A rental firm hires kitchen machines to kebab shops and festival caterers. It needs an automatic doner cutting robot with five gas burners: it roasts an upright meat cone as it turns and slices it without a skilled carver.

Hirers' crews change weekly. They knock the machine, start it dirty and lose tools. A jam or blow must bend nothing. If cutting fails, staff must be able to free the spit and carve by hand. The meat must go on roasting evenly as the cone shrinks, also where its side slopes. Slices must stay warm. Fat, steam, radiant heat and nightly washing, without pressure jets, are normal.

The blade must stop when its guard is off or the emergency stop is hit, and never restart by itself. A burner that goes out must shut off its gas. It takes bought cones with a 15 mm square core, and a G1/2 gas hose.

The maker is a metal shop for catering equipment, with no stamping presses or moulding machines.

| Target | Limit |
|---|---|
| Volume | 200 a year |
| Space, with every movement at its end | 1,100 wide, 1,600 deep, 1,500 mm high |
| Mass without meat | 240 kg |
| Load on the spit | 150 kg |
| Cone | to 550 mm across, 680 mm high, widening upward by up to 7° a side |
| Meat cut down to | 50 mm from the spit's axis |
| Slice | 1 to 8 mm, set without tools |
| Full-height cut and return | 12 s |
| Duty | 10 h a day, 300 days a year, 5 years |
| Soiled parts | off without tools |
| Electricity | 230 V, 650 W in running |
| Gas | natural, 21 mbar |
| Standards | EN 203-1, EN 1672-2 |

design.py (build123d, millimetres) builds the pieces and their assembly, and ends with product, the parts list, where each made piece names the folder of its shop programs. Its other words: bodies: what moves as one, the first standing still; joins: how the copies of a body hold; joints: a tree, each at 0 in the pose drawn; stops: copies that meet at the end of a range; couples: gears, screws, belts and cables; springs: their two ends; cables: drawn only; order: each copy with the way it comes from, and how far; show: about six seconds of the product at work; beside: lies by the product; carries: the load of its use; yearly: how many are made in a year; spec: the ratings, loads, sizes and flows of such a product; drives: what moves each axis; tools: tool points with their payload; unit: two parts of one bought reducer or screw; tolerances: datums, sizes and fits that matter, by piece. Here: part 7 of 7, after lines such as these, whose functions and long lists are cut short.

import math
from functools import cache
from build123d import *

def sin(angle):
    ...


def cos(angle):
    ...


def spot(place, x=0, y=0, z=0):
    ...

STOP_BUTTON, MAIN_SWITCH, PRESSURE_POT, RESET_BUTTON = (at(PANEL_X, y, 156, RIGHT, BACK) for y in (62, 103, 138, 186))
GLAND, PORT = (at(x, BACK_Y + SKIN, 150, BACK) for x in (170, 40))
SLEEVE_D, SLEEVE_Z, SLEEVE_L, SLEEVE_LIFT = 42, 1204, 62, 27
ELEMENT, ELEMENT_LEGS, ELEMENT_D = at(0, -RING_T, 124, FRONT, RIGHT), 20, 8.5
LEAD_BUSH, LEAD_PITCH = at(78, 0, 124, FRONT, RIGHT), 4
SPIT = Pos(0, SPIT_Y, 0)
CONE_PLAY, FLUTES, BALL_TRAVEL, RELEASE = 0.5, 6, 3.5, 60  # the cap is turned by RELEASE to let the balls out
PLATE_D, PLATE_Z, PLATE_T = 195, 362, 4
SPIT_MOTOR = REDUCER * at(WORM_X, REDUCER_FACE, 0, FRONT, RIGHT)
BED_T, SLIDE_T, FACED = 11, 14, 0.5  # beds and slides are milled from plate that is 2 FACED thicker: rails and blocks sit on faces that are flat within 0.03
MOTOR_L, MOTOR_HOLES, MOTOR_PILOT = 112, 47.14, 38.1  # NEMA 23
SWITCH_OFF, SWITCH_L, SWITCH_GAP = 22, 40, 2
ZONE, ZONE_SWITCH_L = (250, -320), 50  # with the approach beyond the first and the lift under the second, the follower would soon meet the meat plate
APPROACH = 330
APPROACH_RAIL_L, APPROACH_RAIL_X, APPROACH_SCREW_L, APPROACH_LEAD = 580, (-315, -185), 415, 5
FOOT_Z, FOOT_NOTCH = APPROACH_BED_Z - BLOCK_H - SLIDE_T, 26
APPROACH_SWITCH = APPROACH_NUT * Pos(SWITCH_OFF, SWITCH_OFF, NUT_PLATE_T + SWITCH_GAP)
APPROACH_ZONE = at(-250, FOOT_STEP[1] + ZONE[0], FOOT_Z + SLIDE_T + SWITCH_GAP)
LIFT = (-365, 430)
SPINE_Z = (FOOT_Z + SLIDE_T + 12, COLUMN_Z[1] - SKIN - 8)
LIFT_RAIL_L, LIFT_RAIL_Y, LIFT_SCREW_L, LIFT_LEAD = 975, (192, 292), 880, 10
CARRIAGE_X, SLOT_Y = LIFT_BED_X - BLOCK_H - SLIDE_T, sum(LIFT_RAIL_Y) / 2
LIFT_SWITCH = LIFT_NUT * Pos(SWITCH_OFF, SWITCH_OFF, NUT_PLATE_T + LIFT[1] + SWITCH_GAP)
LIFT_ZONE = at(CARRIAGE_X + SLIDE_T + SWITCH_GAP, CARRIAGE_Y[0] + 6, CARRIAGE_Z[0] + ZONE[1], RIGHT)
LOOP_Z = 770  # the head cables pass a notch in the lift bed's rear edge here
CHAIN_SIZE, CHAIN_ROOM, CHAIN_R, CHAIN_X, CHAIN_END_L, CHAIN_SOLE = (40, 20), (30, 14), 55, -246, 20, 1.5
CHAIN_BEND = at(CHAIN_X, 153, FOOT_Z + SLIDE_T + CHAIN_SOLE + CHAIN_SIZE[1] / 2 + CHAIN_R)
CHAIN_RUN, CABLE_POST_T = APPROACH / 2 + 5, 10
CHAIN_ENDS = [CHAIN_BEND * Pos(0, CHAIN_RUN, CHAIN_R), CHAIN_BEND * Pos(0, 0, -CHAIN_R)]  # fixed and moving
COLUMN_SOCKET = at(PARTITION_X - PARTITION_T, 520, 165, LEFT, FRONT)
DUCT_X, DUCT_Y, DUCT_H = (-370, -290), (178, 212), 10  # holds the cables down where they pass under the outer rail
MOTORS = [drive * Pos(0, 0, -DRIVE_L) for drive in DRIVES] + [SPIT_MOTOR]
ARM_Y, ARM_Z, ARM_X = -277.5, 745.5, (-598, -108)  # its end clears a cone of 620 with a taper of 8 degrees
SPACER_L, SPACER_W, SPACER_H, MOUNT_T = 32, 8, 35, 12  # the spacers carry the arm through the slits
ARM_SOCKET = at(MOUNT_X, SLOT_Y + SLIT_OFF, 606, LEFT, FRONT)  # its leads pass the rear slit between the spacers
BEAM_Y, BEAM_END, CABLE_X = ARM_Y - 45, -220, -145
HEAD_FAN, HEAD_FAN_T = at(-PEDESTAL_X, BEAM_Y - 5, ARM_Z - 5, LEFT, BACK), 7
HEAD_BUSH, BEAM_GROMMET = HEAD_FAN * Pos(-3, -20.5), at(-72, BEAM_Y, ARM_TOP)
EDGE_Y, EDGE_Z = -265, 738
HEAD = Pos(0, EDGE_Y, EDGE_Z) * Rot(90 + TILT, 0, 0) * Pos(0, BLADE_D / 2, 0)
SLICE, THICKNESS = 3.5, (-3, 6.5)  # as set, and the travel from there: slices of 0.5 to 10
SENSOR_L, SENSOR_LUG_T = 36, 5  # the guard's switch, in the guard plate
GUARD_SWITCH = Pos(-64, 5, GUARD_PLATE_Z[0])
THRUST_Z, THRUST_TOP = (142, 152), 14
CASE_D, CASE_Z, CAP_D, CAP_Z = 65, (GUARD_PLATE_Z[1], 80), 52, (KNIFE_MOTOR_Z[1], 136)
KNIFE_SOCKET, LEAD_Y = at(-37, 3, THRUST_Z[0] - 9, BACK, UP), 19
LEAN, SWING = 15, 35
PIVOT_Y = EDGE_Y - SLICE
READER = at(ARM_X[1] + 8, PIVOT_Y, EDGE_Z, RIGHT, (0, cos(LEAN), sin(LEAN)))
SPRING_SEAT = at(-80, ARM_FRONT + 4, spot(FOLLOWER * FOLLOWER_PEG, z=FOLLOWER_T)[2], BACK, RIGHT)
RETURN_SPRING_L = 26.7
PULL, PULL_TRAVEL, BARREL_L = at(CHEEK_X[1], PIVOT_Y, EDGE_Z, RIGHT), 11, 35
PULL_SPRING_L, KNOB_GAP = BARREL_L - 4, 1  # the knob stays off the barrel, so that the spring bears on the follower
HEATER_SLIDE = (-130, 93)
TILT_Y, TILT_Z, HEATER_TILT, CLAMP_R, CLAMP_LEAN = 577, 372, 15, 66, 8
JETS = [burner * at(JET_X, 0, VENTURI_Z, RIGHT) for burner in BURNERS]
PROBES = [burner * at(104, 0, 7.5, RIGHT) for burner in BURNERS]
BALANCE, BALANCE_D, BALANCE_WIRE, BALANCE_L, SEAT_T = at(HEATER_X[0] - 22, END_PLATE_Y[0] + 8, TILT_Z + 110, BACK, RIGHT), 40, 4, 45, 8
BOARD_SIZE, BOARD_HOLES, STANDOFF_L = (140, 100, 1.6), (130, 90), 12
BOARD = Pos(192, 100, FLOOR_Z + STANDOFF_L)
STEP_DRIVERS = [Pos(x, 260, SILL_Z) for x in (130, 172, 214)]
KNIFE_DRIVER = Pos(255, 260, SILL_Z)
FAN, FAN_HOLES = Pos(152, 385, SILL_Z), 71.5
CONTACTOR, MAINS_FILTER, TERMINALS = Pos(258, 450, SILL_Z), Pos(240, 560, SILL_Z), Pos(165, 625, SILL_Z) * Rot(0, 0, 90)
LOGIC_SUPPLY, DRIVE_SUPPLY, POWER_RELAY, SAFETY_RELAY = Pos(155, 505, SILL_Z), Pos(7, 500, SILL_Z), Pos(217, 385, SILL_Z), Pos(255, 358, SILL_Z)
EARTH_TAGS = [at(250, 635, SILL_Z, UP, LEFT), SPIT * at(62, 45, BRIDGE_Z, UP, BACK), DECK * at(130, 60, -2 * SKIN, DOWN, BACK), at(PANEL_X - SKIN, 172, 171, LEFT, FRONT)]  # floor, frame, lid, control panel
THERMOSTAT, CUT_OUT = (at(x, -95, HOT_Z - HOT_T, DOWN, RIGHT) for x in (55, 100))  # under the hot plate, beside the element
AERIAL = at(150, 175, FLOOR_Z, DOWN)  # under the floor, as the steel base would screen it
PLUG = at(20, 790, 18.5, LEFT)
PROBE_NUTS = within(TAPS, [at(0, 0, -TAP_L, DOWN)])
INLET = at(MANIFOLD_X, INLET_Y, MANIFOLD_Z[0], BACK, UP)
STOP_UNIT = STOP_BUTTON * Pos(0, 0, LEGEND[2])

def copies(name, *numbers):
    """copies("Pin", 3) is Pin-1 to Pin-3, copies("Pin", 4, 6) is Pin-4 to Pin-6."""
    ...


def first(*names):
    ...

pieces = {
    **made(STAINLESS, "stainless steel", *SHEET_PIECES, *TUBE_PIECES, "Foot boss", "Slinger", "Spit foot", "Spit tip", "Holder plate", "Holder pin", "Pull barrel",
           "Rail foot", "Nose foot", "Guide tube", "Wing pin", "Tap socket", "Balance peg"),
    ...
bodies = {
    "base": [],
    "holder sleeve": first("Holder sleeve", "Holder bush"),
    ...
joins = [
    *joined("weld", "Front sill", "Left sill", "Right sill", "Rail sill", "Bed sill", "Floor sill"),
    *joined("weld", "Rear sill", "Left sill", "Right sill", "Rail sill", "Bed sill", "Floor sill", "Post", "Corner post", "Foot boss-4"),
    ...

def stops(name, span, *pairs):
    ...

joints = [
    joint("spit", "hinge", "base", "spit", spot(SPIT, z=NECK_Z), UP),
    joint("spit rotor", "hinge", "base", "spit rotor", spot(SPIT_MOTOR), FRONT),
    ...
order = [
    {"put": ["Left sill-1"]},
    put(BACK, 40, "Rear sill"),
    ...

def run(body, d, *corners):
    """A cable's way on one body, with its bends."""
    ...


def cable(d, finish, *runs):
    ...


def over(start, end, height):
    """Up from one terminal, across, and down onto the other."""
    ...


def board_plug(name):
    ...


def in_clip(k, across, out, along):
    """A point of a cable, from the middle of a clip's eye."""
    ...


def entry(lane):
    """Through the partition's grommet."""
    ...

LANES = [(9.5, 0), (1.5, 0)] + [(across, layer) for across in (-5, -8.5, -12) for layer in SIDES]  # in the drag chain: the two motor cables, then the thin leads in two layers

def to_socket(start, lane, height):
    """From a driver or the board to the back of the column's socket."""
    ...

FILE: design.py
def to_column(lane, *onward):
    """From the plug through the drag chain, then through the duct on the column's foot and up through its flange."""
    across, layer = LANES[lane]
    r, y, flat = CHAIN_R - 2 * layer, DUCT_Y[0] + 17.5 + across, FOOT_Z + SLIDE_T + 4.5 + 2 * layer
    bend = [spot(CHAIN_BEND, across, -r * sin(a) / cos(11.25), r * cos(a) / cos(11.25)) for a in [11.25 + 22.5 * k for k in range(8)]]
    x, _, z = spot(CHAIN_ENDS[1], across, 0, 2 * layer)
    return (("base", *[spot(COLUMN_SOCKET, out, 4 * layer, 23 - 0.8 * across) for out in (25, 65)], spot(CHAIN_BEND, across, CHAIN_RUN + 70, r), *bend, spot(CHAIN_BEND, across, 0, -r)),
            ("column", (x, CHAIN_ENDS[1].position.Y + 10, z), (x, y, z), (DUCT_X[1] + 2, y, flat), (DUCT_X[0] - 2, y, flat), (2 * layer - 400, y - 19, flat),
             *[(px or 2 * layer - 400, py or y - 19, pz) for px, py, pz in onward]))


def to_carriage(lane, side=None):
    """Round the spine, and in a hanging loop to the socket on the arm's mount; side places a thin lead beside the knife's cable,
    which keeps close to the carriage plate, so that its wider bend into the slit clears the slot cover's edge."""
    u, v, dz, row = (0, -2.2, -6, 0) if side is None else (3.4 * side, 3.8 - 1.5 * abs(side), 5 + 4 * side, 1)
    (x0, y0, z0), (x1, y1, z1), end = in_clip(0, u, v, 0), in_clip(1, -v, -u, 0), spot(ARM_SOCKET, 0, 3.2 * side + 4.5 if row else -4, 2 - MOUNT_T)
    return (*to_column(lane, (-383, None, LOOP_Z - dz), (-383, y0, LOOP_Z - dz), (x0, y0, LOOP_Z - dz), (x0, y0, z0 - 350)),
            ("arm", (x1, y1, z1 - 60), (x1, y1, end[2]), (x1 if row else CARRIAGE_X - 3.5, end[1] + (2.5 if row else 3), end[2]), end))


def to_head(side, *onward, aside=0):
    """From the plug in the carriage box, inside boom and cross arm."""
    start = spot(ARM_SOCKET, 17, 5 * side, 23 + aside)
    return "arm", start, (start[0], 205, start[2] + 10), (start[0], ARM_Y, ARM_Z + 4 + 7 * side), *onward


def earth(k, *way):
    """From the terminal block to a stud's tag."""
    start = spot(TERMINALS, *((-3, 10), (3, 10), (-3, 29), (3, 29))[k], 40)
    return cable(3, "#9bb52a", ("base", start, (*start[:2], way[0][2]), *way, spot(EARTH_TAGS[k], 28, 0, 2), spot(EARTH_TAGS[k], 14, 0, 2)))


def to_hot_plate(x, terminal):
    """Heat-resistant lead, through the gland in the front wall."""
    end = spot(*terminal, -3.15, 17)
    return spot(LEAD_BUSH, x, 0, -25), spot(LEAD_BUSH, x, 0, 32), (end[0], end[1] + 25, end[2]), end


DRIVER_TOPS = [[spot(driver, 0, y, 85) for y in (-30, 0, 30)] for driver in STEP_DRIVERS] + [[spot(KNIFE_DRIVER, 0, y, 70) for y in (-24, 0, 24)]]
SIGNAL_IN, MOTOR_OUT, POWER_IN = zip(*DRIVER_TOPS)
ZONE_IN = [(x + 4, y - 3, z) for x, y, z in SIGNAL_IN[1:3]]
GUARD_IN = spot(SAFETY_RELAY, 3, 22, 100)
FUSED, INCOMING = (spot(TERMINALS, 0, y, 40) for y in (-28, -5))
FILTERED = [spot(MAINS_FILTER, x, y, 40) for y in (-25, -16) for x in (-3, 3)]
BEAM_HOLE = spot(HEAD_BUSH)
SWITCHED = [spot(CONTACTOR, x, -28, 72) for x in (-3, 3)]

# Supply rails
# 230 V, 650 W in use and 4.3 A at most: plug, cord grip, terminal block with its T 6.3 A fuse, main switch and filter; from there the logic supply and the contactor.
#   The contactor feeds the drive supply, and the tray element behind its cut-out and thermostat. Floor, frame, lid and control panel each have an earth wire and a stud of their own.
# 48 V, 12.5 A: the drive supply; it feeds three stepper drivers (6 A peak in the windings), the knife driver (15 A peak in the windings) and the power relay.
#   With the knife at its peak torque (370 W), lift (80 W), approach (50 W) and spit (40 W) it gives 540 of its 600 W.
#   Each driver reaches its motor and that motor's encoder or Hall sensors by one hybrid cable, and takes its commands from the board.
#   The eight leads to the column have a plug in the partition, the four to the head one in the carriage box, and the knife unit has its own under the motor cover.
# 24 V, 2.1 A: the logic supply; it feeds the board, and through the board both fans, both home switches, the lift's brake, the contactor's coil and the drivers' enables.
#   It also feeds the safety relay, each of whose two channels runs through one contact of the stop button and one of the guard's switch. The relay drops when either opens, and pulls in
#   again only when the reset button is pressed and let go, through the contactor's mirror contact: neither releasing the stop nor refitting the guard restarts anything.
#   Its two contacts go to the board's stop plug. The first lies in series with the coil, the second with the power relay, the lift driver's ready contact, the brake and the enables:
#   if the button is hit, the guard is off, the 48 V sags or the lift's driver trips, the brake closes and the knife driver brakes the blade, whatever the program does.
#   The two zone switches lie in parallel on the limit inputs of the approach and lift drivers: with both open, neither axis runs on toward the meat plate.
#   The board reads the power relay back, so a welded contactor bars the next start. The knife has an enable of its own, and stands while the spit only roasts.
# 5 V, 0.1 A: the board's regulator; it feeds the microcontroller, the radio receiver, the follower's angle sensor and the pressure knob.
# Each burner's thermocouple feeds the magnet of its own tap.
cables = [
    cable(8, "black", ("base", spot(PLUG), (170, 790, 18.5), (170, 790, 150), (*INCOMING[:2], 150), INCOMING)),
    earth(0, (222, 635, 135)),
    earth(1, (104, 330, 196), (62, 210, 172)),
    earth(2, (118, 330, 180), (130, 150, 180), (130, 110, 220)),
    earth(3, (298, 600, 171), (298, 144, 171)),
    cable(5, "grey", ("base", FUSED, (*FUSED[:2], 197), spot(MAIN_SWITCH, 0, 41, -56), spot(MAIN_SWITCH, 0, 5, -56), spot(MAIN_SWITCH, 0, 5, -20))),
    cable(5, "grey", ("base", spot(MAIN_SWITCH, 0, -5, -20), spot(MAIN_SWITCH, 0, -5, -70), spot(MAIN_SWITCH, 0, 39, -70), spot(MAINS_FILTER, 0, 20, 118), spot(MAINS_FILTER, 0, 20, 40))),
    cable(5, "grey", over(FILTERED[3], spot(CONTACTOR, 0, 22, 72), 175)),
    cable(5, "grey", over(FILTERED[2], spot(LOGIC_SUPPLY, -25, -41, 18), 150)),
    cable(5, "grey", over(spot(CONTACTOR, 0, -23, 72), spot(DRIVE_SUPPLY, -40, -104, 18), 175)),
    cable(3, "#7a4a2a", ("base", SWITCHED[0], (*SWITCHED[0][:2], 170), (101, 330, 186), spot(LEAD_BUSH, 25, 62, -25), *to_hot_plate(LEAD_PITCH / 2, (CUT_OUT, 6)))),
    cable(3, "#7a4a2a", ("base", spot(CUT_OUT, -6.4, 0, 17), spot(THERMOSTAT, 6.4, 0, 17))),
    cable(3, "#7a4a2a", ("base", spot(ELEMENT, ELEMENT_LEGS + 4.25, 0, -25), *to_hot_plate(-LEAD_PITCH / 2, (THERMOSTAT, -6)))),
    cable(3, "#2a4ab0", ("base", SWITCHED[1], (*SWITCHED[1][:2], 170), (108, 325, 191), (108, 27, 191), spot(ELEMENT, -ELEMENT_LEGS, 67, -27), spot(ELEMENT, -ELEMENT_LEGS, 4.3, -27))),
    cable(3, "red", over(spot(DRIVE_SUPPLY, 25, -104, 18), spot(POWER_RELAY, 0, 18, 65), 165)),
    cable(3, "grey", over(board_plug("ready"), spot(POWER_RELAY, 0, -22, 65), 186)),
    cable(3, "grey", over(spot(POWER_RELAY, 0, -14, 65), (*Vector(SIGNAL_IN[2]) + (0, 6, 0),), 188)),
    cable(3, "black", over(spot(AERIAL, z=-12), spot(BOARD, -58, 10, BOARD_SIZE[2]), 135)),
    cable(4, "red", over(spot(LOGIC_SUPPLY, 25, -41, 18), board_plug("supply"), 170)),
    cable(5, "red", over(spot(DRIVE_SUPPLY, 40, -104, 18), (*Vector(POWER_IN[0]) + (0, 5, 0),), 182)),
    *[cable(5, "red", over((*Vector(a) + (0, -4, 0),), (*Vector(b) + (0, 5, 0),), 182)) for a, b in zip(POWER_IN, POWER_IN[1:])],
    *[cable(4, "grey", over(board_plug(name), end, 178)) for name, end in zip(("spit", "approach", "lift", "knife"), SIGNAL_IN)],
    cable(7, "orange", over(MOTOR_OUT[0], spot(SPIT_MOTOR, 0, 28.2, 14 - MOTOR_L), 198)),
    cable(7, "orange", ("base", MOTOR_OUT[1], (*MOTOR_OUT[1][:2], 200), *entry(6), spot(MOTORS[0], 0, 90, 14 - MOTOR_L), spot(MOTORS[0], 0, 28.2, 14 - MOTOR_L))),
    cable(4, "grey", over(board_plug("stop"), spot(SAFETY_RELAY, -3, -24, 100), 199)),
    cable(3, "red", over(spot(LOGIC_SUPPLY, 33, -41, 18), spot(SAFETY_RELAY, -3, 16, 100), 193)),
    cable(3, "grey", over(spot(CONTACTOR, 0, 29, 72), spot(SAFETY_RELAY, -3, 25, 100), 192)),
    *[cable(d, "grey", ("base", spot(SAFETY_RELAY, 3, y, 100), spot(SAFETY_RELAY, 3, y, 124), spot(button, 0, 47, -75), spot(button, 0, 0, -75), spot(button, 0, 0, -back)))
      for d, y, button, back in ((4, -15, STOP_UNIT, 47), (3, 0, RESET_BUTTON, 19))],
    cable(3, "grey", over(board_plug("contactor"), spot(CONTACTOR, 0, -17, 72), 186)),
    cable(3, "grey", ("base", board_plug("pressure"), (*board_plug("pressure")[:2], 156), spot(PRESSURE_POT, 0, 0, -50), spot(PRESSURE_POT, 0, 0, -14))),
    cable(3, "black", over(board_plug("base fan"), spot(FAN, 38.5, 0, 25), 190)),
    cable(3, "black", ("base", board_plug("approach home"), (*board_plug("approach home")[:2], 193), (60, 290, 193), *entry(7), spot(APPROACH_SWITCH, 0, 60, SWITCH_L - 2),
                       spot(APPROACH_SWITCH, 0, 4, SWITCH_L - 2))),
    cable(4, "grey", ("base", board_plug("service"), (*board_plug("service")[:2], 200), spot(PORT, z=-60)[:2] + (200,), spot(PORT, z=-60), spot(PORT, z=-12))),
    cable(3, "black", ("base", ZONE_IN[0], (*ZONE_IN[0][:2], 196), (60, 282, 196), *entry(5), spot(APPROACH_ZONE, z=150), spot(APPROACH_ZONE, z=ZONE_SWITCH_L))),
    cable(3, "grey", over(*[(x, y - 3, z) for x, y, z in ZONE_IN], 180)),
    cable(7, "orange", to_socket(MOTOR_OUT[2], 0, 209)),
    cable(6, "orange", to_socket(MOTOR_OUT[3], 1, 205)),
    *[cable(3, "black", to_socket(start, lane, 188 + 2 * lane))
      for lane, start in enumerate((board_plug("brake"), board_plug("lift home"), ZONE_IN[1], board_plug("follower"), GUARD_IN, board_plug("head fan")), 2)],
    cable(7, "orange", *to_column(0, (None, None, 110), spot(MOTORS[1], 8, -28.2, 18 - MOTOR_L))),
    cable(3, "black", *to_column(2, (None, None, 77), spot(MOTORS[1], 8.9, -24.4, -15 - MOTOR_L))),
    cable(3, "black", *to_column(3, (None, None, SPINE_Z[1] - 4), spot(LIFT_SWITCH, 0, -4, SWITCH_L - 1))),

    cable(3, "black", *to_column(4, (None, None, LIFT_ZONE.position.Z), spot(LIFT_ZONE, z=ZONE_SWITCH_L + 15), spot(LIFT_ZONE, z=ZONE_SWITCH_L))),
    cable(6, "orange", *to_carriage(1)),
    *[cable(3, "black", *to_carriage(lane, side)) for lane, side in ((5, -1), (6, 0), (7, 1))],
    cable(6, "orange", to_head(0, (CABLE_X, ARM_Y, ARM_Z), (CABLE_X, ARM_Y - 39, ARM_Z), (-90, *BEAM_HOLE[1:]), (-27, *BEAM_HOLE[1:]),
                               spot(HEAD * KNIFE_SOCKET, z=-39), spot(HEAD * KNIFE_SOCKET, z=-9))),
    cable(5, "orange", ("arm", spot(HEAD * KNIFE_SOCKET, 11, 0, 23), spot(HEAD * KNIFE_SOCKET, 39, 0, 23), spot(HEAD, 0, LEAD_Y, THRUST_Z[1] + 20), spot(HEAD, 0, LEAD_Y, THRUST_Z[0])),
          ("knife unit", spot(HEAD, 0, LEAD_Y, CAP_Z[1]), spot(HEAD, 0, LEAD_Y, CAP_Z[0]))),
    cable(3, "black", to_head(-1, (-200, PIVOT_Y, EDGE_Z), spot(READER, z=-28))),
    cable(3, "black", to_head(0, (CABLE_X + 5, ARM_Y, ARM_Z - 6), (CABLE_X + 5, BEAM_Y, ARM_Z - 6), spot(BEAM_GROMMET, z=-28.5), spot(BEAM_GROMMET, z=12), spot(BEAM_GROMMET, 0, -22, 12), aside=5),
          ("knife unit", spot(HEAD * GUARD_SWITCH, z=SENSOR_L + 12), spot(HEAD * GUARD_SWITCH, z=SENSOR_L))),
    cable(3, "black", to_head(1, (CABLE_X, ARM_Y, ARM_Z + 7), (CABLE_X, BEAM_Y + 10, ARM_Z + 7), spot(HEAD_FAN, 14.4, 0, 35), spot(HEAD_FAN, 14.4, 0, HEAD_FAN_T))),
    *[{"d": 2, "finish": "copper", "through": run("heater", 2, spot(probe, z=12), spot(probe, z=22), (126, 500, probe.position.Z), (*spot(nut, z=30)[:2], (probe.position.Z + nut.position.Z) / 2),
                                                 spot(nut, z=20), spot(nut, z=5))} for probe, nut in zip(PROBES, PROBE_NUTS)],
]

product = {
    "name": "Automatic gas doner cutting robot, five burners",
    "yearly": 200,
    "pieces": pieces,
    "bodies": bodies,
    "joins": joins,
    "joints": joints,
    "stops": [
        *stops("approach", (0, APPROACH), ("Foot plate", "Buffer-1"), ("Foot plate", "Buffer-2")),
        *stops("lift", LIFT, ("Carriage plate", "Buffer-3"), ("Carriage plate", "Buffer-4")),
        *stops("thickness", THICKNESS, ("Knife cap", "Guide rod"), ("End stop screw", "Thrust plate")),
        *stops("follower", (0, SWING), *2 * [("Left ear", "Stop pin")]),
        *stops("pull pin", (0, PULL_TRAVEL), ("Pull pin", "Right ear"), ("Pull pin", "Pull barrel")),
        *stops("holder", (0, SLEEVE_LIFT), ("Holder sleeve", "Holder pin"), ("Holder sleeve", "Holder plate")),
        *stops("tray", (0,), ("Tray", "Hot plate")),
        *stops("heater slide", HEATER_SLIDE, ("Saddle post", "Heater rail"), ("Saddle", "Lid")),
        *stops("heater tilt", (0, HEATER_TILT), *2 * [("Clamp lever", "Heater lug")]),
        *[stop for k in (1, 2) for stop in stops(f"drive ball {k}", (0, BALL_TRAVEL), (f"Drive ball-{k}", "Spit shaft"), (f"Drive ball-{k}", "Seat cap"))],
    ],
    "couples": [
        {"follows": "spit rotor", "drive": "spit", "ratio": 50, "between": first("Reducer worm", "Reducer wheel"), "unit": True},
        {"follows": "approach rotor", "drive": "approach", "ratio": 360 / APPROACH_LEAD, "between": first("Approach ball screw", "Approach ball nut"), "unit": True},
        {"follows": "lift rotor", "drive": "lift", "ratio": -360 / LIFT_LEAD, "between": first("Lift ball screw", "Lift ball nut"), "unit": True},
        {"follows": "thickness", "drive": "thickness knob", "ratio": 1 / 360, "between": first("Knife cap", "Thickness screw")},
    ],
    "drives": [
        {"joint": "spit", "by": ["Motor stator-2", "Motor rotor-2"], "rated": 30, "peak": 60, "speed": 30},
        {"joint": "approach", "by": ["Motor stator-1", "Motor rotor-1"], "rated": 200, "peak": 280, "speed": 60},
        {"joint": "lift", "by": first("Lift motor stator", "Lift motor rotor"), "rated": 400, "peak": 600, "speed": 150, "brake": True},
        {"joint": "knife", "by": first("Knife stator", "Knife rotor"), "rated": 0.42, "peak": 1.2, "speed": 15000},
    ],
    "tools": [
        {"on": "Blade-1", "at": spot(HEAD), "payload_kg": 4},
        {"on": "Meat plate-1", "at": spot(SPIT, z=PLATE_Z + PLATE_T), "payload_kg": 150},
    ],
    "springs": [
        {"copy": "Return spring-1", "from": ["arm", spot(SPRING_SEAT)], "to": ["follower", spot(SPRING_SEAT, z=RETURN_SPRING_L)]},
        {"copy": "Pull spring-1", "from": ["arm", spot(PULL, z=PULL_SPRING_L)], "to": ["pull pin", spot(PULL)]},
        {"copy": "Balance spring-1", "from": ["heater carriage", spot(BALANCE)], "to": ["heater", spot(BALANCE, z=BALANCE_L)]},
    ],
    "cables": cables,
    "order": order,
    "show": [
        {"light": True, "move": {"lift": 400, "spit": 40, "knife": 720}, "seconds": 1.3},
        {"move": {"approach": 200, "follower": 12, "knife": 1800}, "seconds": 1},
        {"move": {"lift": -315, "approach": 270, "knife": 4680}, "seconds": 2.2, "steady": True},
        {"move": {"approach": 120, "follower": 0, "knife": 5400}, "seconds": 0.6},
        {"move": {"lift": 400, "spit": 130, "knife": 6480}, "seconds": 1.3},
    ],
    "carries": [{"on": ["Meat plate-1"], "newtons": 1500}],
    "beside": ["Plug-1"],
    "tolerances": {"together": [["Foot plate", "Spine flange"]]},  # clamped as a pair for their dowel holes
    "spec": {
        "grams": 193000, "volts": 230, "watts": 650,
        "mates": [["Inlet nipple-1", "G1/2"]],
        "hot": {**dict.fromkeys(copies("Burner plaque", 10) + copies("Burner mesh", 5), 850), **dict.fromkeys(copies("Burner box", 5) + ["Burner panel-1"], 200), "Tray element-1": 300},
        "flows": [{"of": "gas", "bar": 0.021, "in": spot(INLET, z=20), "out": spot(jet, z=-9), "open": {f"tap {k}": 90}, "shut": {f"tap {k}": 0}, "bore": 2}
                  for k, jet in enumerate(JETS, 1)],
    },
}
